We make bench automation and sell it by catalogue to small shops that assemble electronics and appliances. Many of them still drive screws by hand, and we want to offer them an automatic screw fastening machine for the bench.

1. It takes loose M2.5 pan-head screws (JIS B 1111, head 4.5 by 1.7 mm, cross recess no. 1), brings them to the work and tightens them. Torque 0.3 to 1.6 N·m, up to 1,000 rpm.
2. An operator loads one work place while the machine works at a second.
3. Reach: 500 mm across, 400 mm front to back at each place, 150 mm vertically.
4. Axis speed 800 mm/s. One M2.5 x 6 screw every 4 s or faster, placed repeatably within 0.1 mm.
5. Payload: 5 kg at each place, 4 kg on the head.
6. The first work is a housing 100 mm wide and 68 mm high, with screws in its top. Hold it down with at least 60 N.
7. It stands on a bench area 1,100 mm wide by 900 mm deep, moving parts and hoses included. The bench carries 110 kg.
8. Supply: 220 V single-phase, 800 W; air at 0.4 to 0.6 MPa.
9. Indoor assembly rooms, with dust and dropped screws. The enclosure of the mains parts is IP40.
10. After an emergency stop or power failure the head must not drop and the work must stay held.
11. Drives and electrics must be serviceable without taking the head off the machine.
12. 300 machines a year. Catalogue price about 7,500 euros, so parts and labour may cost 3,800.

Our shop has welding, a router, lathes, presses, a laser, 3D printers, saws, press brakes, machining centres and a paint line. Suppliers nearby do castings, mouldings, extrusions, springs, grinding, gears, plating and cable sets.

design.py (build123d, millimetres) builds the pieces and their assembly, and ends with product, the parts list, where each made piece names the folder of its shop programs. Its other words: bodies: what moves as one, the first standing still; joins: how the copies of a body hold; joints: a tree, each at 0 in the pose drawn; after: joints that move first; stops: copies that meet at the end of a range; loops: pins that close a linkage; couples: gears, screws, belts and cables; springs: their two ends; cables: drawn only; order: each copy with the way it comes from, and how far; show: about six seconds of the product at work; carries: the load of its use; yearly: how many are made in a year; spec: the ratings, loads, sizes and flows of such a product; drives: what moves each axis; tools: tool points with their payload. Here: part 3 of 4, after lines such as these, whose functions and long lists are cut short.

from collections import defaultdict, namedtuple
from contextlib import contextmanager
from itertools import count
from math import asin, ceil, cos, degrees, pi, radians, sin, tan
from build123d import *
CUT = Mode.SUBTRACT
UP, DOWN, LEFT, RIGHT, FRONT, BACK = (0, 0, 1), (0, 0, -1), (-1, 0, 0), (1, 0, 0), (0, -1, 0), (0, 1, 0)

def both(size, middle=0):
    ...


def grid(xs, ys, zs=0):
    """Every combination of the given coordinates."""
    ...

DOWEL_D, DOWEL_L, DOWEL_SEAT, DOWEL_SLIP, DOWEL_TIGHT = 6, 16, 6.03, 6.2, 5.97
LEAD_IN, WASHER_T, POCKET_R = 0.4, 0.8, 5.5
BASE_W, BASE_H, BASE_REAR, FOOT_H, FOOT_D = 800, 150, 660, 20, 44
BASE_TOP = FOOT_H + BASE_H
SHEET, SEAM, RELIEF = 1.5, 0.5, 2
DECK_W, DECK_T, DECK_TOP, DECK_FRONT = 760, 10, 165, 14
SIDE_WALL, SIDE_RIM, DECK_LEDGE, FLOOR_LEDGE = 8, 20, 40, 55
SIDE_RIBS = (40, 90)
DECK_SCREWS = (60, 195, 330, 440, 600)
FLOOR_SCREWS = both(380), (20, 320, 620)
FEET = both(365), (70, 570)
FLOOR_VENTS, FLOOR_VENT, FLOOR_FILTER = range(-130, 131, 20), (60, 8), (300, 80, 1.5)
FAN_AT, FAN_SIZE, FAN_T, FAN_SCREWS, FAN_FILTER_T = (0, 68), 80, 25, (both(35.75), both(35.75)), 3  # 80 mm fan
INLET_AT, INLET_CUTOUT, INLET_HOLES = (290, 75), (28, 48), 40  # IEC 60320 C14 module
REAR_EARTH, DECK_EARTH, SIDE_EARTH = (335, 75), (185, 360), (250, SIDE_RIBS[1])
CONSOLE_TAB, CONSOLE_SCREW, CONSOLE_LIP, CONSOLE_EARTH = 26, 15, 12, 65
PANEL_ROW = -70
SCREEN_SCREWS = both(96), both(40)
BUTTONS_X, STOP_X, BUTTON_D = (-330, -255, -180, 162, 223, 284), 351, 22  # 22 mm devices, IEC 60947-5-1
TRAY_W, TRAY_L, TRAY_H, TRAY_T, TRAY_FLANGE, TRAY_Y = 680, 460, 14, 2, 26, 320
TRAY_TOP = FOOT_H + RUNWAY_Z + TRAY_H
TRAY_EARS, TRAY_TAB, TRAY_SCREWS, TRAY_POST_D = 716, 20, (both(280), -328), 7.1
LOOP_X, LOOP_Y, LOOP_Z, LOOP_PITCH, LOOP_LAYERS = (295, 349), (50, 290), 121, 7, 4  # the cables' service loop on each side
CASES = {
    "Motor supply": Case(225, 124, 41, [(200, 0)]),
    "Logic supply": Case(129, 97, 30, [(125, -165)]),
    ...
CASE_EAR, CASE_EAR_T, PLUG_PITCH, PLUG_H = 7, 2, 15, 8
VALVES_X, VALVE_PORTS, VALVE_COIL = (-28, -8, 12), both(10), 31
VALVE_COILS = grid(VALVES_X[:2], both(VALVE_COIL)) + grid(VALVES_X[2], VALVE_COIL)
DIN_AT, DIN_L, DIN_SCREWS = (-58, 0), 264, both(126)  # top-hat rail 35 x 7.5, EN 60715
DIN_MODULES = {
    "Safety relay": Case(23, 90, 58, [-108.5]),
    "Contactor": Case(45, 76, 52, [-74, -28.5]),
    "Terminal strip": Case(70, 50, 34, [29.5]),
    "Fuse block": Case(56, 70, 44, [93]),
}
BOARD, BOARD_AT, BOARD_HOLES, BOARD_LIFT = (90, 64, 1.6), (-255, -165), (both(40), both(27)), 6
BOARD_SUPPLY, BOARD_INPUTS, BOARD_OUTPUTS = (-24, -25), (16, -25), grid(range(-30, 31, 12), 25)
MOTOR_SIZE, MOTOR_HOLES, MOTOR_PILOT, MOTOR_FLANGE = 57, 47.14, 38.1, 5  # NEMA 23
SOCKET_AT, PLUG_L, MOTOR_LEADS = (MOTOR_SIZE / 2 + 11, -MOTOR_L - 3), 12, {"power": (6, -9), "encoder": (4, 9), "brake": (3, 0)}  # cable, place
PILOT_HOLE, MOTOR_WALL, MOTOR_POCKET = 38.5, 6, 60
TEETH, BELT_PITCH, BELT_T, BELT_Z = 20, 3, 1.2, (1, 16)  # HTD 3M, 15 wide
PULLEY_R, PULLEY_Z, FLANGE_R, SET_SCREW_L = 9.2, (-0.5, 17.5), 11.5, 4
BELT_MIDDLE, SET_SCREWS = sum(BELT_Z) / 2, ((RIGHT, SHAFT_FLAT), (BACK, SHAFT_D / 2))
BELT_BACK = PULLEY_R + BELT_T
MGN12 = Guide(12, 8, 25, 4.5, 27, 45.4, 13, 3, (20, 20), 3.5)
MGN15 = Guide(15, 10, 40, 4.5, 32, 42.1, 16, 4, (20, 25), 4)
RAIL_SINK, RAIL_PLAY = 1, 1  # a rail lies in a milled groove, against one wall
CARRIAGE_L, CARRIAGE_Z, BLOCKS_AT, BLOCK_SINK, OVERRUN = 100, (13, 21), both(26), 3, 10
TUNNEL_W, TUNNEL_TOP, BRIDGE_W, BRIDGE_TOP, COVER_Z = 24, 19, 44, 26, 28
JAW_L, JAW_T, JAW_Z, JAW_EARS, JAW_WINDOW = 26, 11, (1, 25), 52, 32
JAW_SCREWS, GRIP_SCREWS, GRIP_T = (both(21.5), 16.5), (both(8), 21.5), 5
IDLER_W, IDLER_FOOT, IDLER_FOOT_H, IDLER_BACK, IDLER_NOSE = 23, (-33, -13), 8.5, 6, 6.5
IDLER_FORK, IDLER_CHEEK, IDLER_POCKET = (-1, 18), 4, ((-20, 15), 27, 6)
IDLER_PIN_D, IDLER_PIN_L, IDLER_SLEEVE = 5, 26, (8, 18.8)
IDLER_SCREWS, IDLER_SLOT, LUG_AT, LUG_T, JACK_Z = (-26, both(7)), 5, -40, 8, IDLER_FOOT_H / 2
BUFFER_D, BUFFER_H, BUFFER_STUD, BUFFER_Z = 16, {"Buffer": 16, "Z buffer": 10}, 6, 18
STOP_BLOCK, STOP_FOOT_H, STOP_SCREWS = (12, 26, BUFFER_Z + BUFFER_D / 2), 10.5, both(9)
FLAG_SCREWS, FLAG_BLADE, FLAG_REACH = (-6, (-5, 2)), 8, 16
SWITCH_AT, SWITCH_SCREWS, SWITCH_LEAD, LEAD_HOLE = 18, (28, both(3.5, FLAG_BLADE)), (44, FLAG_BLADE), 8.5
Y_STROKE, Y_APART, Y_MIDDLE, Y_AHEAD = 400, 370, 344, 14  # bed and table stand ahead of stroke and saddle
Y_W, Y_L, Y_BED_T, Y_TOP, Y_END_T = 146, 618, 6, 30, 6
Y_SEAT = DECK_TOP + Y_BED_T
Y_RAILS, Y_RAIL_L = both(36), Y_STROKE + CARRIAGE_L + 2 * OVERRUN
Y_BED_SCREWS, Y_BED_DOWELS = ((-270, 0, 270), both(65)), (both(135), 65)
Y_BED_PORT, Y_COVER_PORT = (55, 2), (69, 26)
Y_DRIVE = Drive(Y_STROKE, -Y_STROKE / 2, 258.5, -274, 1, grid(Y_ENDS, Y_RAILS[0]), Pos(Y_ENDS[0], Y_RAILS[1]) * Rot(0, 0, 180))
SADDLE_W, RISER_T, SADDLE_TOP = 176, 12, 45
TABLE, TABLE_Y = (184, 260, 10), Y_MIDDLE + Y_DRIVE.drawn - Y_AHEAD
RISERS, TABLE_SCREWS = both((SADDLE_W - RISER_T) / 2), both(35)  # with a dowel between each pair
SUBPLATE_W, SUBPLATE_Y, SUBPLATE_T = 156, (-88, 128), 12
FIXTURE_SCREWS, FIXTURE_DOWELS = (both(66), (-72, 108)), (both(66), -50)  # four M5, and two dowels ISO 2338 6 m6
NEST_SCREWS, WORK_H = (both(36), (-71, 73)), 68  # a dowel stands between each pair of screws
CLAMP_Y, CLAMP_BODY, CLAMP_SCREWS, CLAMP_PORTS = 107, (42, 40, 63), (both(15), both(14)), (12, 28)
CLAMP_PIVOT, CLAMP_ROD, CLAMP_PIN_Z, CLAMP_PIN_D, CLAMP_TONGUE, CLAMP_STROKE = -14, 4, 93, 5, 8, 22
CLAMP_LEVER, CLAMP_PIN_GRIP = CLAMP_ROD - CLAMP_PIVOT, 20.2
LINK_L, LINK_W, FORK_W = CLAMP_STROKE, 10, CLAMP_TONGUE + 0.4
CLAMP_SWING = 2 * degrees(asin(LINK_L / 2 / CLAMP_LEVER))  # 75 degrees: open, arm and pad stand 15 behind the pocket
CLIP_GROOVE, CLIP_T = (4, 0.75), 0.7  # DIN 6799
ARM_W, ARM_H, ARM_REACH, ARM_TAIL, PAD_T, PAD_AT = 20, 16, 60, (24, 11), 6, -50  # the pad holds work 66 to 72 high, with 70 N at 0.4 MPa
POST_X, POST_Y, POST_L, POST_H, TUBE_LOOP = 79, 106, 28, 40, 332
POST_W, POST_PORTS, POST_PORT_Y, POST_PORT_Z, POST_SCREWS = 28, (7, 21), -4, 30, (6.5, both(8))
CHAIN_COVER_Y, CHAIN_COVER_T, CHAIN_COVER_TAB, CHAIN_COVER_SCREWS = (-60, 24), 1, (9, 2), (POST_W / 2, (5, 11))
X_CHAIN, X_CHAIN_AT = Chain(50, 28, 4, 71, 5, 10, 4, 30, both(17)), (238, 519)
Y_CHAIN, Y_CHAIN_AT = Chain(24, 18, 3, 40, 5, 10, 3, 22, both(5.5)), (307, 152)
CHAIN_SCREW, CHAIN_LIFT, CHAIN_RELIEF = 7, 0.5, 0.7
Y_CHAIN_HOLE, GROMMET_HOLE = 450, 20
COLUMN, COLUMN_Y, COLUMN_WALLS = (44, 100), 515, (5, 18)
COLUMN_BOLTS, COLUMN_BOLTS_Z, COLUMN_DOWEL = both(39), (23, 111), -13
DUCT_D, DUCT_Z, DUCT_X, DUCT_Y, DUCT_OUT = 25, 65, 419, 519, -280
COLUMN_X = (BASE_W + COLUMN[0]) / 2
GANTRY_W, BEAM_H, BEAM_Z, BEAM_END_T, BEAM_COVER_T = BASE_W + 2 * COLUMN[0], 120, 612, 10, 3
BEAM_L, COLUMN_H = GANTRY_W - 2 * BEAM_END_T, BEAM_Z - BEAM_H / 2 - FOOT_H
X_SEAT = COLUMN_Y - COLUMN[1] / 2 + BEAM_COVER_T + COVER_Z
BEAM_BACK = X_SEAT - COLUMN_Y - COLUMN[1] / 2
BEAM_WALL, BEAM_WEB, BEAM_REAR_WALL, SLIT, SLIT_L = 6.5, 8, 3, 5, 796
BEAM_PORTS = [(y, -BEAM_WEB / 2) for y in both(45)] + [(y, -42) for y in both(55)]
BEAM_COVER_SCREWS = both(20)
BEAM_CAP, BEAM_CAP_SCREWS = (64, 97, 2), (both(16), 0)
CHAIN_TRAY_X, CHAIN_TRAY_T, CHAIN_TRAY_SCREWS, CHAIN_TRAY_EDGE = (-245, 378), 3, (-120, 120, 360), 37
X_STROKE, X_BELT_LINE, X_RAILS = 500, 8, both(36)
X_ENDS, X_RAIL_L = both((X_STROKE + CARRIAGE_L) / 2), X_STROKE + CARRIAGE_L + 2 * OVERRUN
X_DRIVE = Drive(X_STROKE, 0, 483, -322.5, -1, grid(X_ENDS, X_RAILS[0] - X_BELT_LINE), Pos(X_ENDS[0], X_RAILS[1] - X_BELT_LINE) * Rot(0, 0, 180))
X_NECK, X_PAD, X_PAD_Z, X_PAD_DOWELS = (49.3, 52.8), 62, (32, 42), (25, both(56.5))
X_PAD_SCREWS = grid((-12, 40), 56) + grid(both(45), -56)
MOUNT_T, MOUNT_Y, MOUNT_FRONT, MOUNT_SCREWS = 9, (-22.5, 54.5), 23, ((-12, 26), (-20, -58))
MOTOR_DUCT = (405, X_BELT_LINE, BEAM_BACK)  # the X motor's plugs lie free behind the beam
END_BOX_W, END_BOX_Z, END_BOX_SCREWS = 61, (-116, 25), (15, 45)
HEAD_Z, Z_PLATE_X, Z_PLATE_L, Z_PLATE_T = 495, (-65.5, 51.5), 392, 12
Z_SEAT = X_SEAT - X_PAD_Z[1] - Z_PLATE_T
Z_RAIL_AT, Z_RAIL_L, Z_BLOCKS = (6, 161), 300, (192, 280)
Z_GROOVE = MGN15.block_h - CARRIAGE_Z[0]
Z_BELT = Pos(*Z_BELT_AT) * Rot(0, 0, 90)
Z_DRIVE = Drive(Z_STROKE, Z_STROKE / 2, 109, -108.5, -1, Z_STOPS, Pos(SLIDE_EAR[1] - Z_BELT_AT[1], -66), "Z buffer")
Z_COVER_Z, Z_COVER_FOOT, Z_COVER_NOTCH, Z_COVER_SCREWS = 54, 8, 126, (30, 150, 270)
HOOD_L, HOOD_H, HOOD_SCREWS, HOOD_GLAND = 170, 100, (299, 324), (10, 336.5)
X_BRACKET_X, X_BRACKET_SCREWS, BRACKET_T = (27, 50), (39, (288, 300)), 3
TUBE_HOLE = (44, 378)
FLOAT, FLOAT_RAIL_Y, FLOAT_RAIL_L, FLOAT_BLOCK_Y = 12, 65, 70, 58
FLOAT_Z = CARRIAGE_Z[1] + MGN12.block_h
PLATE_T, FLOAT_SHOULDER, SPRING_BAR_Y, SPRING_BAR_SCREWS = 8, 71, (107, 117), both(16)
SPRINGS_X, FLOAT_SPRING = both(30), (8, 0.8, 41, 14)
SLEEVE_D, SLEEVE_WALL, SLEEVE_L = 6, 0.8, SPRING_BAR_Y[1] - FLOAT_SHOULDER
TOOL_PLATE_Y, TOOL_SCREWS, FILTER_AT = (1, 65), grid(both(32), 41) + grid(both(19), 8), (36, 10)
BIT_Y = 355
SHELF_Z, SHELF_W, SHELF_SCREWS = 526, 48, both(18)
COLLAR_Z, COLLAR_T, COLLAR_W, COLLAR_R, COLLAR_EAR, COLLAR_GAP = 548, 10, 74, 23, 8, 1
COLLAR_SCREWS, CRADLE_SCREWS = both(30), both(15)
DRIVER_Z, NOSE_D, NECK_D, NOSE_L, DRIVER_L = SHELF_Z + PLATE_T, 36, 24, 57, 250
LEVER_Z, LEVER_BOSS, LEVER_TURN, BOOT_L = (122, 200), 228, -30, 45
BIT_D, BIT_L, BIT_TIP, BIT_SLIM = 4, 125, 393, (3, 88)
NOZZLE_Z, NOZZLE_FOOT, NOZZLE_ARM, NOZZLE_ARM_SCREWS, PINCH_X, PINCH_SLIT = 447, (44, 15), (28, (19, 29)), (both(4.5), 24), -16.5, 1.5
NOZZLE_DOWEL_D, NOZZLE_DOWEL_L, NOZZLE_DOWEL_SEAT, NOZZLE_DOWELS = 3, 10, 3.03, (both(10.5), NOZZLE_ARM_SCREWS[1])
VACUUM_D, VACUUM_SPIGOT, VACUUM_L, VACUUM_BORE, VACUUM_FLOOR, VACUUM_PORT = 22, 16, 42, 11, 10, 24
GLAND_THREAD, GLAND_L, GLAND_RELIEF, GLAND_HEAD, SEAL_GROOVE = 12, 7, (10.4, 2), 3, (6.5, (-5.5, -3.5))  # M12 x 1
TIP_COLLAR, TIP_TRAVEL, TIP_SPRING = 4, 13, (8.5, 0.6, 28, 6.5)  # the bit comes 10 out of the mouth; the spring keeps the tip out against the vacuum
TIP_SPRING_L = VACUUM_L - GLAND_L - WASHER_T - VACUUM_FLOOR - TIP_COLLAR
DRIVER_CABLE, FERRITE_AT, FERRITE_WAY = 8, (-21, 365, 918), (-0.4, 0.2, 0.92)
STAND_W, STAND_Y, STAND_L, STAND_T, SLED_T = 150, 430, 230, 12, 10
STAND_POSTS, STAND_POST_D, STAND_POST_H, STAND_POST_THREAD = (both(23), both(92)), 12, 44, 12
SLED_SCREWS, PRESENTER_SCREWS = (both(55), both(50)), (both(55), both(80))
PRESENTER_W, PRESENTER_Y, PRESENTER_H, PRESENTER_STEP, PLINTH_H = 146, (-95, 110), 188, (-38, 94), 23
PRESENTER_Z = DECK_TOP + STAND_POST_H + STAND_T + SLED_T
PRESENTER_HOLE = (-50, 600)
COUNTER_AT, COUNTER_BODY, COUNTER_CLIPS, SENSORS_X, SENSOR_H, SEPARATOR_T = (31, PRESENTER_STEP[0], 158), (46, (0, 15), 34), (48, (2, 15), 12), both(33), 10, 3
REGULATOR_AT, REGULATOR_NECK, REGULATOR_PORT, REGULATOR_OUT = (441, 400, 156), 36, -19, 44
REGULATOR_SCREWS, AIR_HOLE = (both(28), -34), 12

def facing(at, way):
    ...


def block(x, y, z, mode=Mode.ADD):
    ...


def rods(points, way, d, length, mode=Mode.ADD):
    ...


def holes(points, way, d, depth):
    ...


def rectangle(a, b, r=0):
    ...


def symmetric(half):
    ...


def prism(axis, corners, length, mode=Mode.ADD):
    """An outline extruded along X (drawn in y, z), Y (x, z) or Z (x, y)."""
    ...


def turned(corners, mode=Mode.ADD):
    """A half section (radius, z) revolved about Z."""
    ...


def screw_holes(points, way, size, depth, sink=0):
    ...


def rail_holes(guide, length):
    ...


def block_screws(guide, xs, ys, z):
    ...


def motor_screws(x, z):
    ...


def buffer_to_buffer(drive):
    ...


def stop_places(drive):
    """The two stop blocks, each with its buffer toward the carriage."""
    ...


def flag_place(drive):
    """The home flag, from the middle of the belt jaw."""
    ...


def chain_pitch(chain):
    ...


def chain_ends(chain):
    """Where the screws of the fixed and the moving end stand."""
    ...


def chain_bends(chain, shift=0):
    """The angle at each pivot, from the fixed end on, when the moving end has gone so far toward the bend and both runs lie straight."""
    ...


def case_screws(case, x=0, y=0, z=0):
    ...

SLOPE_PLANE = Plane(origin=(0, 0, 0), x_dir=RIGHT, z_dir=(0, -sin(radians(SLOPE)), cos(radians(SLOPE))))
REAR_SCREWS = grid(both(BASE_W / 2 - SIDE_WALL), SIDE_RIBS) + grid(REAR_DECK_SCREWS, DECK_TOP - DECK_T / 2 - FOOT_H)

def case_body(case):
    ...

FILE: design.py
def make_case(name):
    """A supply, drive or controller: vented case on two ears, with a row of plug-in terminals along each long edge."""
    case = CASES[name]
    with BuildPart() as part:
        case_body(case)
        with GridLocations(10, 0, int(case.w // 10) - 2, 1):
            block(4, case.l - 44, (case.h - 2, case.h), CUT)
        with GridLocations(PLUG_PITCH, case.l - 16, int(case.w // PLUG_PITCH) - 1 | 1, 2):
            block(PLUG_PITCH - 2, 10, (case.h, case.h + PLUG_H))
    return part.part


def make_valve_island():
    case = CASES["Valve island"]
    with BuildPart() as part:
        case_body(case)
        with Locations(*grid(VALVES_X, 0, case.h)):
            block(18, 2 * VALVE_COIL - 18, (0, 26))
            rods(grid(0, VALVE_PORTS, 26), UP, 9, 6)
        with Locations(*VALVE_COILS):
            block(16, 18, (case.h + 2, case.h + 32))
        rods([(32, 20, case.h)], UP, 13, 10)
    return part.part


def make_din_rail():
    with BuildPart() as part:
        prism("X", symmetric([(13.5, 0), (13.5, 6.5), (17.5, 6.5), (17.5, 7.5), (12.5, 7.5), (12.5, 1)]), DIN_L)
        screw_holes(grid(DIN_SCREWS, 0), UP, 4, 1)
    return part.part


def make_din_module(name):
    """A housing whose foot hooks under the rail's flanges, with a row of terminals on each shoulder."""
    w, l, h, _ = DIN_MODULES[name]
    with BuildPart() as part:
        prism("X", symmetric([(17.5, 7.5), (17.5, 6.5), (16.9, 6.5), (17.5, 4), (l / 2, 4), (l / 2, h), (l / 2 - 14, h), (l / 2 - 14, h + 12, 2)]), w)
        with GridLocations(7, l - 14, int(w // 7), 2):
            holes(grid(0, 0, h), DOWN, 3.5, 1)
    return part.part


def make_fan():
    with BuildPart() as part:
        prism("Z", rectangle(FAN_SIZE, FAN_SIZE, 4), (0, FAN_T))
        turned(rectangle((16, 38), (0, FAN_T)), CUT)
        with PolarLocations(27, 7):
            with Locations(Pos(0, 0, FAN_T / 2) * Rot(40, 0, 0)):
                Box(24, 18, 1.2)
        screw_holes(grid(*FAN_SCREWS), UP, 4, FAN_T)
    return part.part


def make_fan_filter():
    """Its frame; the mesh is left off."""
    with BuildPart() as part:
        prism("Z", rectangle(FAN_SIZE + 2, FAN_SIZE + 2, 5), (0, FAN_FILTER_T))
        holes(grid(0, 0), UP, FAN_SIZE - 4, FAN_FILTER_T)
        with PolarLocations(0, 2, 45, 180):
            block(FAN_SIZE, 2, (0, FAN_FILTER_T))
        screw_holes(grid(*FAN_SCREWS), UP, 4, FAN_FILTER_T)
    return part.part


def make_floor_filter():
    """Its magnetic frame; the mesh is left off."""
    w, l, t = FLOOR_FILTER
    with BuildPart() as part:
        prism("Z", rectangle(w, l, 4), (-t, 0))
        block(w - 18, l - 18, (-t, 0), CUT)
    return part.part


def make_mains_inlet():
    w, h = INLET_CUTOUT
    with BuildPart() as part:
        block(w - 0.6, h - 0.6, (0, 45))
        prism("Z", rectangle(INLET_HOLES + 9, h + 8, 5), (-3, 0))
        prism("Z", symmetric([(12, -22), (12, -10), (7, -5)]), (-3, 13), CUT)
        with Locations((-7, -15), (0, -11), (7, -15)):
            block(2, 4, (0, 13))
        block(22, (-2, 5), (-4, 0))  # fuse drawer
        prism("Y", [(-10, -3), (10, -3), (10, -7), (0, -4.5), (-10, -4.5)], (9, 22))  # rocker
        screw_holes(grid(both(INLET_HOLES / 2), 0), DOWN, 3, 3)
    return part.part


def make_ejector():
    """With its silencer and vacuum switch; supply port, vacuum port and socket on top."""
    case = CASES["Ejector"]
    with BuildPart() as part:
        case_body(case)
        rods(grid((-PLUG_PITCH, 0, PLUG_PITCH), 0, case.h), UP, 10, PLUG_H)
    return part.part


# ================================================================ places, bodies and order of assembly

PLACES, BODIES, STEPS = defaultdict(list), defaultdict(list, frame=[]), [[]]
JOINS, JOINTS, STOPS, COUPLES, LOOPS, DRIVES, SPRINGS = [], [], [], [], [], [], []

DECK = Pos(0, DECK_FRONT, DECK_TOP)
FLOOR = Pos(0, DECK_FRONT, FOOT_H)
TRAY = Pos(0, TRAY_Y, TRAY_TOP)
REAR = Pos(0, BASE_REAR - SHEET, FOOT_H) * Rot(90, 0, 0)
PANEL = Pos(0, 0, BASE_TOP) * SLOPE_PLANE.location * Pos(0, PANEL_ROW)
BEAM = Pos(0, X_SEAT, BEAM_Z) * Rot(90, 0, 0)
HEAD = Pos(0, Z_SEAT, HEAD_Z) * Rot(90, 0, 0)
BIT = Pos(0, BIT_Y)
BENCH = Location()
SIDES, Y_AXES = {"left": -1, "right": 1}, {"left": "Y1", "right": "Y2"}
Y_UNITS = {hand: Pos(side * Y_APART / 2, Y_MIDDLE, Y_SEAT) * Rot(0, 0, 90) for hand, side in SIDES.items()}
TABLES = {hand: Pos(side * Y_APART / 2, TABLE_Y, Y_SEAT + SADDLE_TOP) for hand, side in SIDES.items()}
X_UNIT, Z_UNIT = BEAM * Pos(0, X_BELT_LINE), HEAD * Z_BELT


def point(frame, *at):
    return [round(v, 3) for v in (frame * Pos(*at)).position]


def toward(frame, way):
    return [round(v, 5) for v in (frame * Pos(*way)).position - frame.position]


def copy(piece, at, body="frame"):
    PLACES[piece].append(at)
    BODIES[body].append(f"{piece}-{len(PLACES[piece])}")
    return BODIES[body][-1]


def step(names, come=None, travel=60, **how):
    STEPS[-1].append({"put": names, **({"from": list(come), "travel": travel} if come else {}), **how})
    return names


def put(piece, at, body="frame", come=None, travel=60, **how):
    return step([copy(piece, at, body)], come, travel, **how)[0]


def put_many(piece, frame, points, body="frame", come=None, travel=60, turn=BENCH):
    return step([copy(piece, frame * Pos(*p) * turn, body) for p in points], come, travel)


def screws(size, frame, points, head, body="frame"):
    """Screws such as "Cap M4x12" that bear at the points, with their heads toward head. In the drives and on all that moves they go in with thread locker."""
    kind, thread = size.split()
    return put_many(f"{kind} screw {thread}", frame, points, body, toward(frame, head), int(thread.split("x")[1]) + 8, facing((0, 0, 0), head))


@contextmanager
def group(name, come, travel=60, **how):
    """What is built aside and then put in as one."""
    STEPS.append([])
    yield
    steps = STEPS.pop()
    STEPS[-1].append({"group": name, "steps": steps})
    step([f"@{name}"], come, travel, **how)


def joint(name, kind, on, moves, frame, axis, **more):
    JOINTS.append({"name": name, "type": kind, "on": on, "moves": moves, "at": point(frame, 0, 0, 0), "axis": toward(frame, axis), **more})


def fit_grommet(kind, at, holder, body="frame"):
    JOINS.append([put(f"{kind} grommet", at, body, toward(at, UP)), holder, "snap"])


def fit_dowels(holder, frame, points, body="frame", piece="Dowel"):
    """Dowels that stand at the points, set with retaining compound."""
    JOINS.extend([dowel, holder, "glue"] for dowel in put_many(piece, frame, points, body, toward(frame, UP), 30))


def fit_clinch_nuts(d, sheet, frame, points, side):
    """Nuts that are pressed into a sheet, with their bodies on that side."""
    JOINS.extend([nut, sheet, "press"] for nut in put_many(f"Clinch nut M{d}", frame, points, come=toward(frame, side), travel=8, turn=facing((0, 0, 0), side)))


def fit_earth(name, sheet=None):
    """An earth point, whose toothed washer bites through the coat: a screw, or in a sheet a stud and its nut. The lead's ring lug is left off."""
    at, out = EARTHS[name], toward(EARTHS[name], UP)
    if sheet:
        JOINS.append([put("Earth stud", at * Pos(0, 0, -SHEET), come=toward(at, DOWN), travel=16), sheet, "press"])
    put("Toothed washer", at, come=out, travel=16)
    if sheet:
        put("Nut M4", at * Pos(0, 0, WASHER_T), come=out, travel=16)
    else:
        screws("Button M4x8", at, grid(0, 0, WASHER_T), UP)


def fit_guide(name, guide, length, frame, blocks, on, moves, screw="Cap M3x8"):
    put(f"{name} rail", frame, on, toward(frame, UP))
    screws(screw, frame, grid(rail_holes(guide, length), 0, guide.h - guide.sink), UP, on)
    for x in sorted(blocks, reverse=True):
        put(f"{name} block", frame * Pos(x, 0), moves, toward(frame, LEFT), length / 2 + x + 30)


def fit_drive(axis, drive, frame, on, moves, motor="Motor"):
    """Motor, idler, belt, jaw, home switch and end stops of one linear axis; gives the buffers."""
    up, rotor, idler = toward(frame, UP), f"{axis} rotor", f"{axis} idler"
    at_motor, at_idler, at_jaw = frame * Pos(drive.motor, 0), frame * Pos(drive.idler, 0), frame * Pos(drive.drawn, 0) * Rot(0, 0, 90 - 90 * drive.side)
    with group(f"{axis} motor", toward(frame, DOWN), 40):
        flange = at_motor * Pos(0, 0, -MOTOR_WALL)
        case, shaft = step([copy(motor, flange * Rot(0, 0, 180), on), copy(f"{motor} shaft", flange, rotor)])  # the plugs look toward the idler
        pulley = put("Pulley", at_motor, rotor, up)
        for way, tip in SET_SCREWS:
            screws(f"Set M4x{SET_SCREW_L}", at_motor * facing((0, 0, BELT_MIDDLE), way), grid(0, 0, tip + SET_SCREW_L), UP, rotor)
    screws("Cap M4x12", frame, motor_screws(drive.motor, -MOTOR_WALL - MOTOR_FLANGE), DOWN, on)
    with group(f"{axis} tensioner", up):
        holder = put("Idler block", at_idler, on)
        wheel, _ = step([copy("Idler", at_idler, idler), copy("Idler sleeve", at_idler * Pos(0, 0, IDLER_FORK[0]), on)], toward(frame, RIGHT), 30)
    belt = put(f"{axis[0]} belt", at_idler, on, in_place="threaded")  # looped on while the idler is loose; it runs, but is listed with the fixed body
    fit_dowels(holder, at_idler, grid(0, 0, BELT_MIDDLE - IDLER_PIN_L / 2), on, "Idler pin")
    screws("Button M4x14", at_idler, grid(*IDLER_SCREWS, IDLER_FOOT_H), UP, on)
    put("Jack lug", at_idler * Pos(LUG_AT, 0), on, up)
    screws("Button M4x14", at_idler, grid(LUG_AT, IDLER_SCREWS[1], IDLER_FOOT_H), UP, on)
    screws("Cap M4x20", at_idler, [(LUG_AT - LUG_T / 2, 0, JACK_Z)], LEFT, on)
    jaw = put("Belt jaw", at_jaw, moves, up)
    put("Belt grip", at_jaw, moves, up)
    screws("Cap M3x12", at_jaw, grid(GRIP_SCREWS[0], BELT_BACK + JAW_T - 5, GRIP_SCREWS[1]), BACK, moves)
    put("Home switch", frame * drive.home, on, up)
    screws("Cap M3x8", frame * drive.home, grid(*SWITCH_SCREWS, 3), UP, on)
    joint(axis, "slide", on, moves, frame * Pos(drive.drawn, 0), RIGHT, range=list(buffer_to_buffer(drive)))
    joint(rotor, "hinge", on, rotor, at_motor, UP)
    joint(idler, "hinge", on, idler, at_idler, UP)
    COUPLES.append({"follows": rotor, "drive": axis, "ratio": -drive.side * 360 / (TEETH * BELT_PITCH), "between": [pulley, jaw], "belt": belt})
    COUPLES.append({"follows": idler, "drive": rotor, "between": [wheel, pulley], "belt": belt})
    thrust = 2000 * pi / (TEETH * BELT_PITCH)
    DRIVES.append({"joint": axis, "by": [case, shaft], "rated": int(MOTOR_TORQUE[0] * thrust), "peak": int(MOTOR_TORQUE[1] * thrust), "speed": 800, "brake": motor != "Motor"})
    buffers = []
    for end, place in zip(("near", "far"), stop_places(drive)):
        with group(f"{axis} {end} stop", up):
            put("Stop block", frame * place, on)
            buffers.append(put(drive.buffer, frame * place * facing((-STOP_BLOCK[0] / 2, 0, BUFFER_Z), LEFT), on, toward(frame * place, LEFT), 12))
        screws("Cap M4x16", frame * place, grid(0, STOP_SCREWS, STOP_FOOT_H), UP, on)
    return buffers


def fit_carriage(axis, drive, frame, moves, carriage, buffers):
    """Ties a carriage to its belt, and gives it its flag and its stops."""
    middle = frame * Pos(drive.drawn, 0)
    screws("Cap M4x16", middle, grid(JAW_SCREWS[0], drive.side * JAW_SCREWS[1], CARRIAGE_Z[1]), UP, moves)
    put("Home flag", middle * flag_place(drive), moves, toward(frame, UP))
    screws("Button M3x6", middle * flag_place(drive), grid(*FLAG_SCREWS, 1), UP, moves)
    STOPS.extend({"joint": axis, "at": end, "between": [carriage, buffer]} for end, buffer in zip(buffer_to_buffer(drive), buffers))

def fit_base():
    deck = put("Deck", DECK)
    for hand, side in SIDES.items():
        put(f"{hand.title()} side", FLOOR * Pos(side * BASE_W / 2, 0), come=(side, 0, 0))
        screws("Button M5x30", DECK, grid(side * BASE_W / 2, DECK_SCREWS, -DECK_T / 2), (side, 0, 0))
        fit_grommet("Deck", Pos(side * Y_CHAIN_AT[0], Y_CHAIN_HOLE, DECK_TOP) * Rot(0, 0, 90 - 90 * side), deck)
    fit_grommet("Presenter", Pos(*PRESENTER_HOLE, DECK_TOP), deck)
    fit_grommet("Side", facing((BASE_W / 2, REGULATOR_AT[1] + REGULATOR_OUT, REGULATOR_AT[2] + REGULATOR_PORT), RIGHT), "Right side-1")
    for name in ("deck", *SIDES):
        fit_earth(name)


def fit_y_unit(hand):
    axis, frame, table = Y_AXES[hand], Y_UNITS[hand], f"{hand} table"
    middle, bed = frame * Pos(Y_DRIVE.drawn, 0), frame * Pos(-Y_AHEAD, 0)
    fit_dowels("Deck-1", frame, grid(*Y_BED_DOWELS, -DOWEL_L))
    put("Y bed", frame, come=UP)
    screws("Cap M5x16", frame, grid(*Y_BED_SCREWS), UP)
    fit_grommet("Y", frame * Y_DRIVE.home * Pos(*SWITCH_LEAD), "Deck-1")
    for y in Y_RAILS:
        fit_guide("Y", MGN12, Y_RAIL_L, frame * Pos(0, y, -RAIL_SINK), [Y_DRIVE.drawn + x for x in BLOCKS_AT], "frame", table)
    buffers = fit_drive(axis, Y_DRIVE, frame, "frame", table)
    saddle = put("Y saddle", middle, table, UP)
    screws("Cap M3x8", middle, block_screws(MGN12, BLOCKS_AT, Y_RAILS, CARRIAGE_Z[1] - BLOCK_SINK - RAIL_SINK), UP, table)
    fit_carriage(axis, Y_DRIVE, frame, table, saddle, buffers)
    fit_dowels(saddle, middle, grid(0, RISERS, SADDLE_TOP - DOWEL_L / 2), table)
    ends = [bed * Rot(0, 0, turn) * Pos(0, -Y_L / 2) * Rot(90, 0, 0) for turn in (-90, 90)]
    for end in ends:
        put("Y end plate", end, come=UP)
        screws("Cap M4x12", end, grid(both(Y_BED_PORT[0]), Y_BED_PORT[1], Y_END_T - 3.5), UP)
    put("Y cover", bed, come=UP)
    for end in ends:
        screws("Button M3x12", end, grid(both(Y_COVER_PORT[0]), Y_COVER_PORT[1], Y_END_T), UP)


def fit_gantry():
    for side in SIDES.values():
        foot = Pos(side * COLUMN_X, COLUMN_Y, FOOT_H) * Rot(0, 0, 90 - 90 * side)
        column = put("Column", foot, come=(side, 0, 0))
        screws("Cap M8x25", foot, grid(-COLUMN[0] / 2 - SIDE_WALL, COLUMN_BOLTS, COLUMN_BOLTS_Z), LEFT)
        fit_dowels(column, foot, grid(COLUMN_DOWEL, COLUMN_BOLTS, COLUMN_H - 10))
        JOINS.append([put("Column plug", foot, come=DOWN, travel=16), column, "press"])
        fit_grommet("Column", foot * facing((-COLUMN[0] / 2 - SIDE_WALL, 0, DUCT_Z), LEFT), column)
    with group("beam", UP):
        beam = put("Beam", BEAM)
        for x, way in ((-DUCT_X, DOWN), (DUCT_X, DOWN), (DUCT_OUT, UP)):
            fit_grommet("Beam", facing((x, DUCT_Y, BEAM_Z + way[2] * BEAM_H / 2), way), beam)
        fit_grommet("X", X_UNIT * X_DRIVE.home * Pos(*SWITCH_LEAD), beam)
        fit_grommet("Motor", BEAM * facing(MOTOR_DUCT, DOWN), beam)
    put_many("Cap screw M8x25", Pos(0, COLUMN_Y), grid(both(COLUMN_X), COLUMN_BOLTS, BEAM_Z - BEAM_H / 2 + BEAM_WALL), come=UP, travel=150)
    for y in X_RAILS:
        fit_guide("X", MGN12, X_RAIL_L, BEAM * Pos(0, y, -RAIL_SINK), BLOCKS_AT, "frame", "head", "Cap M3x10")

    def fit_end(hand):
        side = SIDES[hand]
        put(f"{hand.title()} beam end", BEAM * Pos(side * BEAM_L / 2, 0), come=(side, 0, 0))
        screws("Cap M4x16", BEAM, [(side * (GANTRY_W / 2 - 4.5), y, z) for y, z in BEAM_PORTS], (side, 0, 0))

    fit_end("right")
    mount = BEAM * Pos(GANTRY_W / 2, 0)
    put("X motor mount", mount, come=RIGHT)
    screws("Cap M5x12", mount, grid(MOUNT_T - 5, *MOUNT_SCREWS), RIGHT)
    buffers = fit_drive("X", X_DRIVE, X_UNIT, "frame", "head")
    carriage = put("X carriage", BEAM, "head", FRONT)
    screws("Cap M3x8", BEAM, block_screws(MGN12, BLOCKS_AT, X_RAILS, CARRIAGE_Z[1] - BLOCK_SINK - RAIL_SINK), UP, "head")
    fit_carriage("X", X_DRIVE, X_UNIT, "head", carriage, buffers)
    fit_end("left")
    put("Beam cover", BEAM * Pos(0, 0, COVER_Z), come=FRONT)
    screws("Button M4x10", BEAM, grid(both((GANTRY_W - BEAM_END_T) / 2), BEAM_COVER_SCREWS, COVER_Z + BEAM_COVER_T), UP)
    box = mount * Pos(MOUNT_T, 0)
    put("End box", box, come=RIGHT, travel=80)
    for y, head in ((MOUNT_Y[0] - SHEET, FRONT), (MOUNT_Y[1] + SHEET, BACK)):
        screws("Button M3x6", box, grid(END_BOX_SCREWS, y, -MOTOR_WALL / 2), head)
    for x in both((GANTRY_W - BEAM_CAP[0]) / 2):
        cap = Pos(x, X_SEAT - (COVER_Z + BEAM_BACK) / 2, BEAM_Z + BEAM_H / 2)
        put("Beam cap", cap, come=UP)
        screws("Button M4x8", cap, grid(*BEAM_CAP_SCREWS, BEAM_CAP[2]), UP)
    tray = Pos(0, X_CHAIN_AT[1], BEAM_Z + BEAM_H / 2)
    put("Chain tray", tray, come=UP)
    screws("Cap M3x8", tray, grid(CHAIN_TRAY_SCREWS, CHAIN_TRAY_EDGE, CHAIN_TRAY_T), UP)


def fit_chain(axis, chain, frame, moves, screw_lengths):
    """A bought chain, link by link; it is screwed to the frame and to the carriage."""
    name, bends, links = f"{axis[0]} chain", chain_bends(chain), []
    at, body = frame * Pos(-chain.lower * chain_pitch(chain), 0), "frame"
    with group(f"{axis} chain", None, path=[[0, 0, 6], toward(frame, (BASE_W, 0, 0))]):
        anchor = copy(f"{name} anchor", at)
        for k, bend in enumerate(bends[:-1], 1):
            at, before, body = at * Rot(0, -bend, 0), body, f"{axis} link {k}"
            link = copy(f"{name} link", at, body)
            step([link], in_place="opened") if k > 1 else step([anchor, link])
            joint(body, "hinge", before, body, at, FRONT, range=[round(-bend - (2 if k > 1 else 0.03), 2), round(180 / chain.bend + 2 - bend, 2)], limp=k > 1)
            links.append((body, at * Pos(chain_pitch(chain) / 2, 0)))
            at = at * Pos(chain_pitch(chain), 0)
        put(f"{name} end", at, moves, in_place="opened")
    LOOPS.append({"between": [body, moves], "at": point(at, 0, 0, 0), "axis": toward(at, FRONT)})
    for x, z, holder, length in zip(chain_ends(chain), (0, 2 * chain.r), ("frame", moves), screw_lengths):
        screws(f"Button M3x{length}", frame, grid(x, chain.screws, z - chain.h / 2 + 2), UP, holder)
    LINKS[axis] = links


def fit_head():
    fit_dowels("X carriage-1", BEAM, grid(*X_PAD_DOWELS, X_PAD_Z[1] - DOWEL_L / 2), "head")
    back = put("Z plate", HEAD, "head", FRONT)
    for at in (Z_UNIT * Z_DRIVE.home * Pos(*SWITCH_LEAD), HEAD * Pos(*TUBE_HOLE)):
        fit_grommet("Z", at, back, "head")
    screws("Cap M5x16", HEAD * Pos(0, BEAM_Z - HEAD_Z, -5.5), X_PAD_SCREWS, UP, "head")
    upright = Rot(0, 0, 90)
    fit_guide("Z", MGN15, Z_RAIL_L, HEAD * Pos(*Z_RAIL_AT, -Z_GROOVE) * upright, [y - Z_RAIL_AT[1] for y in Z_BLOCKS], "head", "slide", "Cap M3x12")
    buffers = fit_drive("Z", Z_DRIVE, Z_UNIT, "head", "slide", "Brake motor")
    with group("Z slide", FRONT):
        slide = put("Z slide", HEAD, "slide")
        bar = put("Spring bar", HEAD, "slide", FRONT)
        screws("Cap M4x16", HEAD, grid(SPRING_BAR_SCREWS, sum(SPRING_BAR_Y) / 2, CARRIAGE_Z[0]), DOWN, "slide")
    screws("Cap M3x8", HEAD * upright, block_screws(MGN15, Z_BLOCKS, -Z_RAIL_AT[0], CARRIAGE_Z[1] - BLOCK_SINK), UP, "slide")
    fit_carriage("Z", Z_DRIVE, Z_UNIT, "slide", slide, buffers)
    fit_guide("Float", MGN12, FLOAT_RAIL_L, HEAD * Pos(0, FLOAT_RAIL_Y, CARRIAGE_Z[1]) * upright, [FLOAT_BLOCK_Y - FLOAT_RAIL_Y], "slide", "tool")
    face = HEAD * Pos(0, 0, FLOAT_Z)
    plate = put("Float plate", face, "tool", FRONT)
    screws("Cap M3x8", face, block_screws(MGN12, 0, FLOAT_BLOCK_Y, PLATE_T - BLOCK_SINK), UP, "tool")
    for x in SPRINGS_X:
        seat, top = (point(face, x, y, PLATE_T / 2) for y in (FLOAT_SHOULDER, SPRING_BAR_Y[0]))
        SPRINGS.append({"copy": put("Float spring", Pos(*seat), "tool", FRONT), "from": ["tool", seat], "to": ["slide", top]})
        put("Float sleeve", Pos(*seat), "tool", UP)
        washer = put("Washer M4", Pos(*seat) * Pos(0, 0, SLEEVE_L), "tool", UP)
        screws("Cap M4x55", Pos(*seat), grid(0, 0, SLEEVE_L + WASHER_T), UP, "tool")
    joint("float", "slide", "slide", "tool", face * Pos(0, FLOAT_BLOCK_Y), BACK, range=[0, FLOAT])
    STOPS.extend([{"joint": "float", "at": 0, "between": [washer, bar]}, {"joint": "float", "at": FLOAT, "between": [plate, bar]}])


def fit_tool():
    """The shelf centres the screwdriver; the collar is clamped round it, and only then screwed to the tool plate."""
    face, nozzle, driver = HEAD * Pos(0, 0, FLOAT_Z + PLATE_T), BIT * Pos(0, 0, NOZZLE_Z), BIT * Pos(0, 0, DRIVER_Z)
    with group("tool holder", FRONT):
        arm = put("Nozzle arm", nozzle, "tool")
        fit_dowels(arm, BIT, grid(*NOZZLE_DOWELS, SHELF_Z - NOZZLE_DOWEL_L / 2), "tool", "Nozzle dowel")
        with group("nozzle", UP, 90):
            put("Vacuum body", nozzle, "tool")
            with group("tip", UP, 110):
                tip = put("Nozzle tip", nozzle * Pos(0, 0, VACUUM_FLOOR), "tip")
                JOINS.append([put("Tip collar", nozzle * Pos(0, 0, VACUUM_FLOOR), "tip", UP, 30), tip, "glue"])
            seat, top = (point(nozzle, 0, 0, VACUUM_FLOOR + TIP_COLLAR + z) for z in (0, TIP_SPRING_L))
            SPRINGS.append({"copy": put("Tip spring", Pos(*seat), "tool", UP), "from": ["tip", seat], "to": ["tool", top]})
            washer = put("Washer M4", Pos(*top), "tool", UP)
            with group("gland", UP):
                put("Seal gland", nozzle * Pos(0, 0, VACUUM_L), "tool")
                put("Bit seal", nozzle * Pos(0, 0, VACUUM_L + sum(SEAL_GROOVE[1]) / 2), "tool", DOWN, 12)
            put("Vacuum elbow", ELBOW, "tool", BACK)
        screws("Cap M4x20", nozzle, [(PINCH_X, -10, NOZZLE_FOOT[1] / 2)], FRONT, "tool")
        put("Driver shelf", BIT * Pos(0, 0, SHELF_Z), "tool", UP)
        screws("Cap M4x16", BIT, grid(*NOZZLE_ARM_SCREWS, DRIVER_Z), UP, "tool")
        with group("screwdriver", UP, 150):
            step([copy("Driver nose", driver, "tool"), copy("Driver housing", driver, "tool"), copy("Driver lever", driver * Rot(0, 0, LEVER_TURN), "tool"),
                  copy("Driver boot", driver * Pos(0, 0, DRIVER_L), "tool"), copy("Driver spindle", driver, "spindle")])
            put("Bit", BIT * Pos(0, 0, BIT_TIP), "spindle", DOWN, 30)
        put("Driver cradle", BIT * Pos(0, 0, COLLAR_Z), "tool", BACK)
        put("Driver cap", BIT * Pos(0, 0, COLLAR_Z), "tool", FRONT)
        screws("Cap M4x16", BIT, grid(COLLAR_SCREWS, -COLLAR_EAR, COLLAR_Z + COLLAR_T / 2), FRONT, "tool")
        put("Tool plate", face, "tool", BACK)
        screws("Cap M4x12", face, grid(SHELF_SCREWS, SHELF_Z + PLATE_T / 2 - HEAD_Z, 4.5) + grid(CRADLE_SCREWS, COLLAR_Z + COLLAR_T / 2 - HEAD_Z, 4.5), DOWN, "tool")
    screws("Cap M4x12", face * Pos(0, 0, PLATE_T - 4), TOOL_SCREWS, UP, "tool")
    put("Vacuum filter", face * Pos(*FILTER_AT, PLATE_T), "tool", FRONT)
    put("Ferrite", facing(FERRITE_AT, FERRITE_WAY), "tool", FRONT)
    JOINS.extend([["Vacuum body-1", "Nozzle arm-1", "clamp"], ["Driver nose-1", "Driver cap-1", "clamp"], ["Bit-1", "Driver spindle-1", "snap"]])
    joint("spindle", "hinge", "tool", "spindle", driver, DOWN)
    joint("tip", "slide", "tool", "tip", nozzle, UP, range=[0, TIP_TRAVEL])
    STOPS.extend([{"joint": "tip", "at": 0, "between": ["Tip collar-1", "Vacuum body-1"]}, {"joint": "tip", "at": TIP_TRAVEL, "between": [tip, washer]}])
    DRIVES.append({"joint": "spindle", "by": ["Driver nose-1", "Driver spindle-1"], "rated": 0.5, "peak": 1.6, "speed": 6000})  # 55 W at 1000 rpm; the clutch's highest setting


def fit_head_covers():
    put("X chain bracket", HEAD, "head", BACK)
    screws("Button M4x10", HEAD, grid(*X_BRACKET_SCREWS, -Z_PLATE_T - BRACKET_T), DOWN, "head")
    fit_chain("X", X_CHAIN, X_CHAIN_PLACE, "head", (10, 6))
    put("Z cover", HEAD, "head", UP, 400)
    walls = (Z_PLATE_X[0] - SHEET, LEFT), (Z_PLATE_X[1] + SHEET, RIGHT)
    for x, head in walls:
        screws("Button M3x6", HEAD, grid(x, Z_COVER_SCREWS, -Z_PLATE_T / 2), head, "head")
    with group("hood", UP, 120):
        put("Motor hood", HEAD, "head")
        put("Cable gland", HEAD * facing((*HOOD_GLAND, -HOOD_L - SHEET), DOWN), "head", BACK)
        put("Gland nut", HEAD * Pos(*HOOD_GLAND, -HOOD_L), "head", FRONT, 20)
    for x, head in walls:
        screws("Button M3x6", HEAD, grid(x, HOOD_SCREWS, -Z_PLATE_T / 2), head, "head")


def fit_table(hand):
    side, frame, table = SIDES[hand], TABLES[hand], f"{hand} table"
    top, post = frame * Pos(0, 0, TABLE[2]), frame * Pos(side * POST_X, POST_Y, TABLE[2])
    clamp, piston, arm, link = top * Pos(0, CLAMP_Y, SUBPLATE_T), f"{hand} piston", f"{hand} arm", f"{hand} rocker"
    pivot, rod_end = (clamp * Pos(0, y, CLAMP_PIN_Z) for y in (CLAMP_PIVOT, CLAMP_ROD))
    link_foot = pivot * Pos(0, 0, -LINK_L)
    with group(table, UP):
        plate = put("Table", frame, table)
        fit_dowels(plate, frame, grid(*FIXTURE_DOWELS, 1), table)
        put(f"{hand.title()} chain post", post, table, UP)
        screws("Cap M4x20", post, grid(side * POST_SCREWS[0], POST_SCREWS[1], -TABLE[2]), DOWN, table)
        ports = [side * x for x in POST_PORTS]
        put_many("Air fitting", post, grid(ports, POST_PORT_Y, POST_H), table, UP)
        put_many("Air fitting", post, grid(ports, POST_L / 2, POST_PORT_Z), table, BACK, turn=Rot(-90, 0, 0))
    screws("Cap M5x16", frame * Pos(0, Y_AHEAD), grid(RISERS, TABLE_SCREWS, TABLE[2] - 5), UP, table)
    with group(f"{hand} fixture", UP):
        nest = put("Nest", top * Pos(0, 0, SUBPLATE_T), table)
        JOINS.extend([dowel, nest, "press"] for dowel in put_many("Dowel", top, grid(0, NEST_SCREWS[1], SUBPLATE_T - DOWEL_L / 2), table, DOWN))
        put("Subplate", top, table, DOWN)
        screws("Cap M5x16", top, grid(*NEST_SCREWS, 6), DOWN, table)
        cylinder, rod = step([copy("Clamp cylinder", clamp, table), copy("Clamp piston", rod_end, piston)], UP)
        screws("Cap M5x16", clamp, grid(*CLAMP_SCREWS, 6 - SUBPLATE_T), DOWN, table)
        put("Clamp link", link_foot, link, UP)
        put("Clamp arm", pivot, arm, UP)
        put("Clamp pad", pivot * facing((0, PAD_AT, -ARM_H / 2), DOWN), arm, DOWN, 12)
        for at, body in ((link_foot, table), (pivot, arm), (rod_end, piston)):
            head = at * Pos(ARM_W / 2, 0) * Rot(0, 90, 0)
            put("Clamp pin", head, body, RIGHT, 30)
            put("E-clip", head * Pos(0, 0, -CLAMP_PIN_GRIP - CLIP_T), body, UP, 20)
    screws("Cap M5x16", top, grid(*FIXTURE_SCREWS, SUBPLATE_T - 6), UP, table)
    fit_chain(Y_AXES[hand], Y_CHAIN, Y_CHAIN_PLACES[hand], table, (8, 8))
    put("Chain cover", post * Pos(0, 0, POST_H + CHAIN_COVER_T / 2) * Rot(0, 90 - 90 * side, 0), table, UP)
    screws("Button M3x6", post, grid(side * CHAIN_COVER_SCREWS[0], CHAIN_COVER_SCREWS[1], POST_H + CHAIN_COVER_T), UP, table)
    joint(f"{hand} clamp", "slide", table, piston, rod_end, UP, range=[-CLAMP_STROKE, 0])
    joint(arm, "hinge", piston, arm, rod_end, LEFT, range=[0, round(CLAMP_SWING, 2)])
    joint(link, "hinge", table, link, link_foot, LEFT, range=[0, round(CLAMP_SWING / 2, 2)])
    LOOPS.append({"between": [arm, link], "at": point(pivot, 0, 0, 0), "axis": RIGHT})
    DRIVES.append({"joint": f"{hand} clamp", "by": [cylinder, rod], "rated": 195, "peak": 290, "speed": 100})  # bore 25 at 0.4 and 0.6 MPa


def fit_presenter():
    stand, case = Pos(0, STAND_Y, DECK_TOP + STAND_POST_H), Pos(0, STAND_Y, PRESENTER_Z)
    with group("presenter", BACK, 360):
        put("Stand plate", stand)
        put_many("Stand post", stand, grid(*STAND_POSTS, -STAND_POST_H), come=DOWN)
        screws("Cap M5x16", stand, grid(*STAND_POSTS, STAND_T - 6), UP)
        with group("presenter on its sled", UP):
            step([copy("Presenter", case), copy("Presenter lid", case * Pos(0, 0, PRESENTER_H)), copy("Presenter counter", case * Pos(*COUNTER_AT)),
                  copy("Counter glass", case * Pos(*COUNTER_AT)), copy("Separator", PICK_UP), *(copy("Screw sensor", PICK_UP * Pos(x, 0, SEPARATOR_T)) for x in SENSORS_X)])
            screws("Button M3x20", PICK_UP, grid(SENSORS_X, 0, SEPARATOR_T + SENSOR_H), UP)
            put("Presenter sled", stand * Pos(0, 0, STAND_T), come=DOWN)
            screws("Cap M4x12", stand, grid(*PRESENTER_SCREWS, STAND_T + 4.5), DOWN)
        screws("Cap M5x20", stand, grid(*SLED_SCREWS), DOWN)
    screws("Cap M5x20", stand, grid(*STAND_POSTS, -STAND_POST_H - DECK_T), DOWN)


def fit_regulator():
    frame = Pos(*REGULATOR_AT)
    with group("air service", RIGHT):
        step([copy("Regulator", frame), copy("Regulator bowl", frame * Pos(0, 0, -52)), copy("Gauge dial", frame * Pos(61, 0, REGULATOR_PORT) * Rot(90, 90, 0)),
              copy("Air inlet", frame * facing((0, -20, REGULATOR_PORT), FRONT)), copy("Air elbow", frame * Pos(0, 20, REGULATOR_PORT))])
        put("Regulator bracket", frame, come=UP, travel=100)
        put("Regulator nut", frame * Pos(0, 0, BRACKET_T), come=UP)
    screws("Button M4x10", frame, grid(BASE_W / 2 + BRACKET_T - REGULATOR_AT[0], *REGULATOR_SCREWS), RIGHT)


def fit_console():
    outward, inward = toward(PANEL, UP), toward(PANEL, DOWN)
    with group("console", FRONT):
        skirt = put("Console skirt", Pos(0, 0, BASE_TOP))
        for side in SIDES.values():
            fit_clinch_nuts(4, skirt, FLOOR, grid(side * (DECK_W / 2 - SHEET), CONSOLE_SCREW, SIDE_RIBS), (-side, 0, 0))
        JOINS.append([skirt, put("Console panel", Pos(0, 0, BASE_TOP), come=UP), "weld"])  # no full seam, but stitches of 15 in 80 from inside
        fit_earth("console", skirt)
        step([copy("Screen", PANEL), copy("Screen glass", PANEL)], outward)
        screws("Button M3x6", PANEL, grid(*SCREEN_SCREWS, -SHEET), DOWN)
        put_many("Button", PANEL, grid(BUTTONS_X, 0), come=outward)
        step([copy("Stop switch", PANEL * Pos(STOP_X, 0)), copy("Stop mushroom", PANEL * Pos(STOP_X, 0))], outward)
        put_many("Panel nut", PANEL, grid((*BUTTONS_X, STOP_X), 0, -SHEET - 3), come=inward, travel=42)
    for side in SIDES.values():
        screws("Button M4x25", FLOOR, grid(side * BASE_W / 2, CONSOLE_SCREW, SIDE_RIBS), (side, 0, 0))


def fit_electrics():
    with group("floor", DOWN):
        floor = put("Floor", FLOOR)
        JOINS.extend([post, floor, "press"] for post in put_many("Tray post", Pos(0, TRAY_Y, FOOT_H), grid(*TRAY_SCREWS), come=DOWN))
        JOINS.append([put("Floor filter", FLOOR, come=DOWN), floor, "magnet"])
    screws("Button M4x10", FLOOR, grid(*FLOOR_SCREWS), DOWN)
    put_many("Foot", FLOOR, grid(*FEET), come=DOWN, turn=Rot(180, 0, 0))
    with group("tray", FRONT, BASE_REAR):
        tray = put("Tray", TRAY)
        board, rail = TRAY * Pos(*BOARD_AT), TRAY * Pos(*DIN_AT)
        JOINS.extend([post, tray, "press"] for post in put_many("Standoff", board, grid(*BOARD_HOLES, -TRAY_T), come=DOWN))
        fit_clinch_nuts(4, tray, TRAY, [p for case in CASES.values() for at in case.places for p in case_screws(case, *at, -TRAY_T)], DOWN)
        fit_clinch_nuts(4, tray, rail, grid(DIN_SCREWS, 0, -TRAY_T), DOWN)
        put("Valve board", board * Pos(0, 0, BOARD_LIFT), come=UP)
        screws("Button M3x6", board, grid(*BOARD_HOLES, BOARD_LIFT + BOARD[2]), UP)
        for name, case in CASES.items():
            put_many(name, TRAY, case.places, come=UP)
            screws("Button M4x8", TRAY, [p for at in case.places for p in case_screws(case, *at, CASE_EAR_T)], UP)
        din = put("DIN rail", rail, come=UP)
        screws("Button M4x8", rail, grid(DIN_SCREWS, 0, 1), UP)
        JOINS.extend([put(name, rail * Pos(x, 0), come=UP), din, "snap"] for name, module in DIN_MODULES.items() for x in module.places)
    screws("Button M4x8", TRAY, grid(*TRAY_SCREWS, TRAY_T - TRAY_H), UP)
    with group("rear panel", BACK):
        panel = put("Rear panel", REAR)
        fit_clinch_nuts(3, panel, REAR * Pos(*INLET_AT), grid(both(INLET_HOLES / 2), 0), UP)
        fit_earth("rear", panel)
        fan = REAR * Pos(*FAN_AT)
        put("Fan", fan, come=FRONT)
        put("Fan filter", fan * Pos(0, 0, -SHEET - FAN_FILTER_T), come=BACK)
        screws("Button M4x35", fan, grid(*FAN_SCREWS, -SHEET - FAN_FILTER_T), DOWN)
        put_many("Lock nut", fan, grid(*FAN_SCREWS, FAN_T), come=FRONT)
        put("Mains inlet", REAR * Pos(*INLET_AT, -SHEET), come=BACK)
        screws("Button M3x8", REAR * Pos(*INLET_AT), grid(both(INLET_HOLES / 2), 0, -SHEET - 3), DOWN)
    screws("Button M4x10", REAR * Pos(0, 0, -SHEET), REAR_SCREWS, DOWN)


LINKS = {}
MOTOR_TORQUE = 1.2, 2  # N m, running and holding
ELBOW = BIT * Pos(0, VACUUM_D / 2 - 1, NOZZLE_Z + VACUUM_PORT) * Rot(-90, 0, -60)
EARTHS = {"rear": REAR * Pos(*REAR_EARTH), "deck": DECK * facing((*DECK_EARTH, -DECK_T), DOWN), "console": FLOOR * facing((DECK_W / 2 - SHEET, CONSOLE_SCREW, CONSOLE_EARTH), LEFT),
          **{hand: FLOOR * facing((side * DECK_W / 2, *SIDE_EARTH), (-side, 0, 0)) for hand, side in SIDES.items()}}
PICK_UP = BIT * Pos(0, 0, PRESENTER_Z + PRESENTER_STEP[1])
X_CHAIN_PLACE = Pos(*X_CHAIN_AT, BEAM_Z + BEAM_H / 2 + CHAIN_TRAY_T + CHAIN_LIFT + X_CHAIN.h / 2)
Y_CHAIN_PLACES = {hand: Pos(side * Y_CHAIN_AT[0], Y_CHAIN_AT[1], DECK_TOP + CHAIN_LIFT + Y_CHAIN.h / 2) * Rot(0, 0, -90) for hand, side in SIDES.items()}

fit_base()
fit_y_unit("left")
fit_y_unit("right")
fit_gantry()
fit_head()
fit_head_covers()
fit_tool()
fit_presenter()
fit_table("left")
fit_table("right")
fit_regulator()
fit_electrics()
fit_console()


# ================================================================ cables and tubes

CABLES, LOOP_PLACES = [], {side: count() for side in SIDES.values()}
AIR, SIGNAL, POWER, EARTH = "blue plastic", "grey plastic", "black rubber", "green plastic"


def cable(d, finish, *way, bend=3.3):
    """A run through corner points, each rounded to bend x d or to the radius that it names.
    A name among them is the body that carries the points after it; a Location is a place passed straight."""
    body, stations = "frame", []
    for item in way:
        if isinstance(item, str):
            body = item
        elif isinstance(item, Location):
            stations.append((body, item.position, toward(item, RIGHT), 0))
        else:
            x, y, z, radius, *_ = *item, bend * d
            stations.append((body, Vector(x, y, z), None, radius))
    through = []
    for k, (body, at, straight, radius) in enumerate(stations):
        legs = [(b[1] - a[1]).normalized() for a, b in zip(stations[max(k - 1, 0):k + 1], stations[max(k, 1):k + 2])]
        if straight or k in (0, len(stations) - 1):
            marks = [(at, straight or legs[0])]
        else:
            reach = radius * tan(radians(legs[0].get_angle(legs[1])) / 2)
            marks = [(at - legs[0] * reach, legs[0]), (at + legs[1] * reach, legs[1])] if reach > 0.5 else [(at, legs[1])]
        through += [[body, [round(v, 2) for v in p], [round(v, 4) for v in along]] for p, along in marks]
    CABLES.append({"d": d, "finish": finish, "through": through})


def plug(name, place, row=1, number=0):
    """A terminal of a unit on the tray: place counts from its middle, row is -1 in front and 1 behind."""
    case = CASES[name]
    x, y = case.places[number]
    return point(TRAY, x + place * PLUG_PITCH, y + row * (case.l / 2 - 8), case.h + PLUG_H)


def terminal(name, place, row=1, number=0):
    w, l, h, places = DIN_MODULES[name]
    return point(TRAY, DIN_AT[0] + places[number] + (place - (w // 7 - 1) / 2) * 7, DIN_AT[1] + row * (l / 2 - 7), h)


def board_terminal(at):
    return point(TRAY * Pos(*BOARD_AT), at[0], at[1], BOARD_LIFT + BOARD[2])


def valve(x, y, z):
    return point(TRAY * Pos(*CASES["Valve island"].places[0], CASES["Valve island"].h), x, y, z)


def rise(at, level):
    return [at, (at[0], at[1], level)]


def jumper(d, finish, start, end, level):
    cable(d, finish, *rise(start, level), *rise(end, level)[::-1])


def service_loop(start, side, y):
    """From a terminal on the tray forward, round, and back along the base's side as far as y: the slack that lets the tray draw out."""
    lane, layer = divmod(next(LOOP_PLACES[side]), LOOP_LAYERS)
    aside, level = lane * LOOP_PITCH, LOOP_Z + layer * LOOP_PITCH
    inner, outer, front, rear = side * (LOOP_X[0] - aside), side * (LOOP_X[1] + aside), LOOP_Y[0] - aside, LOOP_Y[1] - aside
    gather = [(side * Y_APART / 2, rear, level)] * (start[1] < rear)
    return [*rise(start, level), *gather, (inner, rear, level), (inner, front, level), (outer, front, level), (outer, y, level)]


def motor_plug(place, lead):
    """The last corner of a motor's cable, and its plug."""
    d, y = MOTOR_LEADS[lead]
    return [point(place, SOCKET_AT[0] + PLUG_L + x, y, SOCKET_AT[1]) for x in (4 * d, 0)]


def switch_lead(frame, drive, depth):
    home = frame * drive.home
    return [point(home, *SWITCH_LEAD, -depth), point(home, *SWITCH_LEAD, 9), point(home, SWITCH_AT + 3, FLAG_BLADE, 6.8)]


def in_chain(axis, across, up=0):
    return [item for body, middle in LINKS[axis] for item in (body, middle * Pos(0, across, up))]


def up_column(start, side, a, b):
    """From a terminal, through the base's side and up the column into the beam; a and b are the cable's place in the bundle."""
    inside, foot, x, y, z = side * (BASE_W / 2 - FLOOR_LEDGE), side * (DUCT_X + b + 8), side * (DUCT_X + b), COLUMN_Y + a, FOOT_H + DUCT_Z - b
    return [*service_loop(start, side, y - 130), (inside, y, z), (foot, y, z), (foot, y, COLUMN_H / 2), (x, DUCT_Y + a, COLUMN_H), (x, DUCT_Y + a, BEAM_Z + b)]


def to_head(start, a, b, across):
    """On along the beam, out of its top and through the X chain."""
    low = X_CHAIN_PLACE.position.Z
    return [*up_column(start, -1, a, b), (DUCT_OUT - b, DUCT_Y + a, BEAM_Z + b), (DUCT_OUT - b, DUCT_Y + a, low + 4 + b / 2), (DUCT_OUT + 50, X_CHAIN_AT[1] + across, low + b / 2),
            *in_chain("X", across), "head"]

def wire_base():
    inlet, earth = REAR * Pos(*INLET_AT), EARTHS["rear"]
    cable(7, POWER, *service_loop(terminal("Terminal strip", 9), 1, 535), point(inlet, -5, 12, 75), point(inlet, -5, 12, 45))
    cable(3, EARTH, point(inlet, 8, -12, 45), point(inlet, 8, -12, 65), point(earth, 0, 0, 65), point(earth, 0, 0, 10.5))
    x, y, z = REGULATOR_AT[0] - 22, REGULATOR_AT[1] + REGULATOR_OUT, REGULATOR_AT[2] + REGULATOR_PORT
    cable(8, AIR, *service_loop(valve(32, 20, 10), 1, y - 80), (LOOP_X[1], y, z), (x, y, z))
    for name, start, side in (("left", (6, -1), -1), ("right", (7, -1), 1), ("deck", (6, 1), 1)):
        corner, screw = (point(EARTHS[name], 0, 0, z) for z in (35, 3))
        cable(3, EARTH, *service_loop(terminal("Terminal strip", *start), side, corner[1] - 50), corner, screw)
    cable(3, EARTH, *rise(terminal("Terminal strip", 8, -1), 114), (LOOP_X[0], LOOP_Y[0], 106), *(point(EARTHS["console"], 0, 0, z) for z in (35, 10.5)))
    for d, start, end, level in [
        (6, terminal("Terminal strip", 9, -1), plug("Logic supply", 2), 120),
        (6, terminal("Terminal strip", 7), terminal("Contactor", 4), 124),
        (6, terminal("Contactor", 4, -1), terminal("Contactor", 4, -1, 1), 117),
        (6, terminal("Contactor", 4, 1, 1), plug("Motor supply", 4), 117),
        (6, terminal("Contactor", 2, 1, 1), plug("Tool supply", 2), 131),
        (5, plug("Motor supply", -5, -1), terminal("Fuse block", 1, -1), 114),
        (4, plug("Logic supply", -2), terminal("Fuse block", 5, -1), 104),
        (3, terminal("Fuse block", 4), terminal("Terminal strip", 4), 104),
        (3, terminal("Terminal strip", 3, -1), plug("Controller", 5), 96),
        (3, terminal("Fuse block", 5), terminal("Safety relay", 2), 138),
        (3, terminal("Safety relay", 0, -1), board_terminal(BOARD_SUPPLY), 114),
        (4, terminal("Safety relay", 0), terminal("Contactor", 1), 118),
        (4, terminal("Contactor", 0, -1), terminal("Contactor", 0, -1, 1), 124),
        (3, terminal("Safety relay", 1), plug("Controller", -4), 124),
        (4, plug("Controller", -5, -1), board_terminal(BOARD_INPUTS), 98),
        (4, plug("Controller", -5), plug("Tool supply", 0, -1), 112),
        (3, plug("Ejector", -1, 0), plug("Controller", 4), 100),
    ]:
        jumper(d, POWER if d > 4 else SIGNAL, start, end, level)
    for k in range(4):
        jumper(5, POWER, terminal("Fuse block", k), plug("Stepper drive", 1, -1, k), 108)
        jumper(4, SIGNAL, plug("Controller", k - 2), plug("Stepper drive", -1, -1, k), 147)
    for k, ((x, y, _), output) in enumerate(zip(VALVE_COILS, BOARD_OUTPUTS[1:])):
        jumper(3, SIGNAL, board_terminal(output), valve(x, y, 32), 109 + 2 * k)
    for start, finish, x in ((terminal("Fuse block", 7), "red plastic", -30), (terminal("Terminal strip", 2), "black plastic", -27)):
        cable(1.5, finish, *service_loop(start, 1, 545), *(point(REAR, x, 100, z) for z in (110, FAN_T)))
    x, y, socket = *PRESENTER_HOLE, PRESENTER_Z + 38
    cable(6, POWER, *service_loop(terminal("Fuse block", 6), -1, y - 50), (x, y - 50, 134), (x, y, 134), (x, y, 185), (x - 28, y - 12, 200, 30), (x - 52, y - 20, 264, 20),
          (x, y - 26, socket), (x, STAND_Y + PRESENTER_Y[1] - 1, socket))
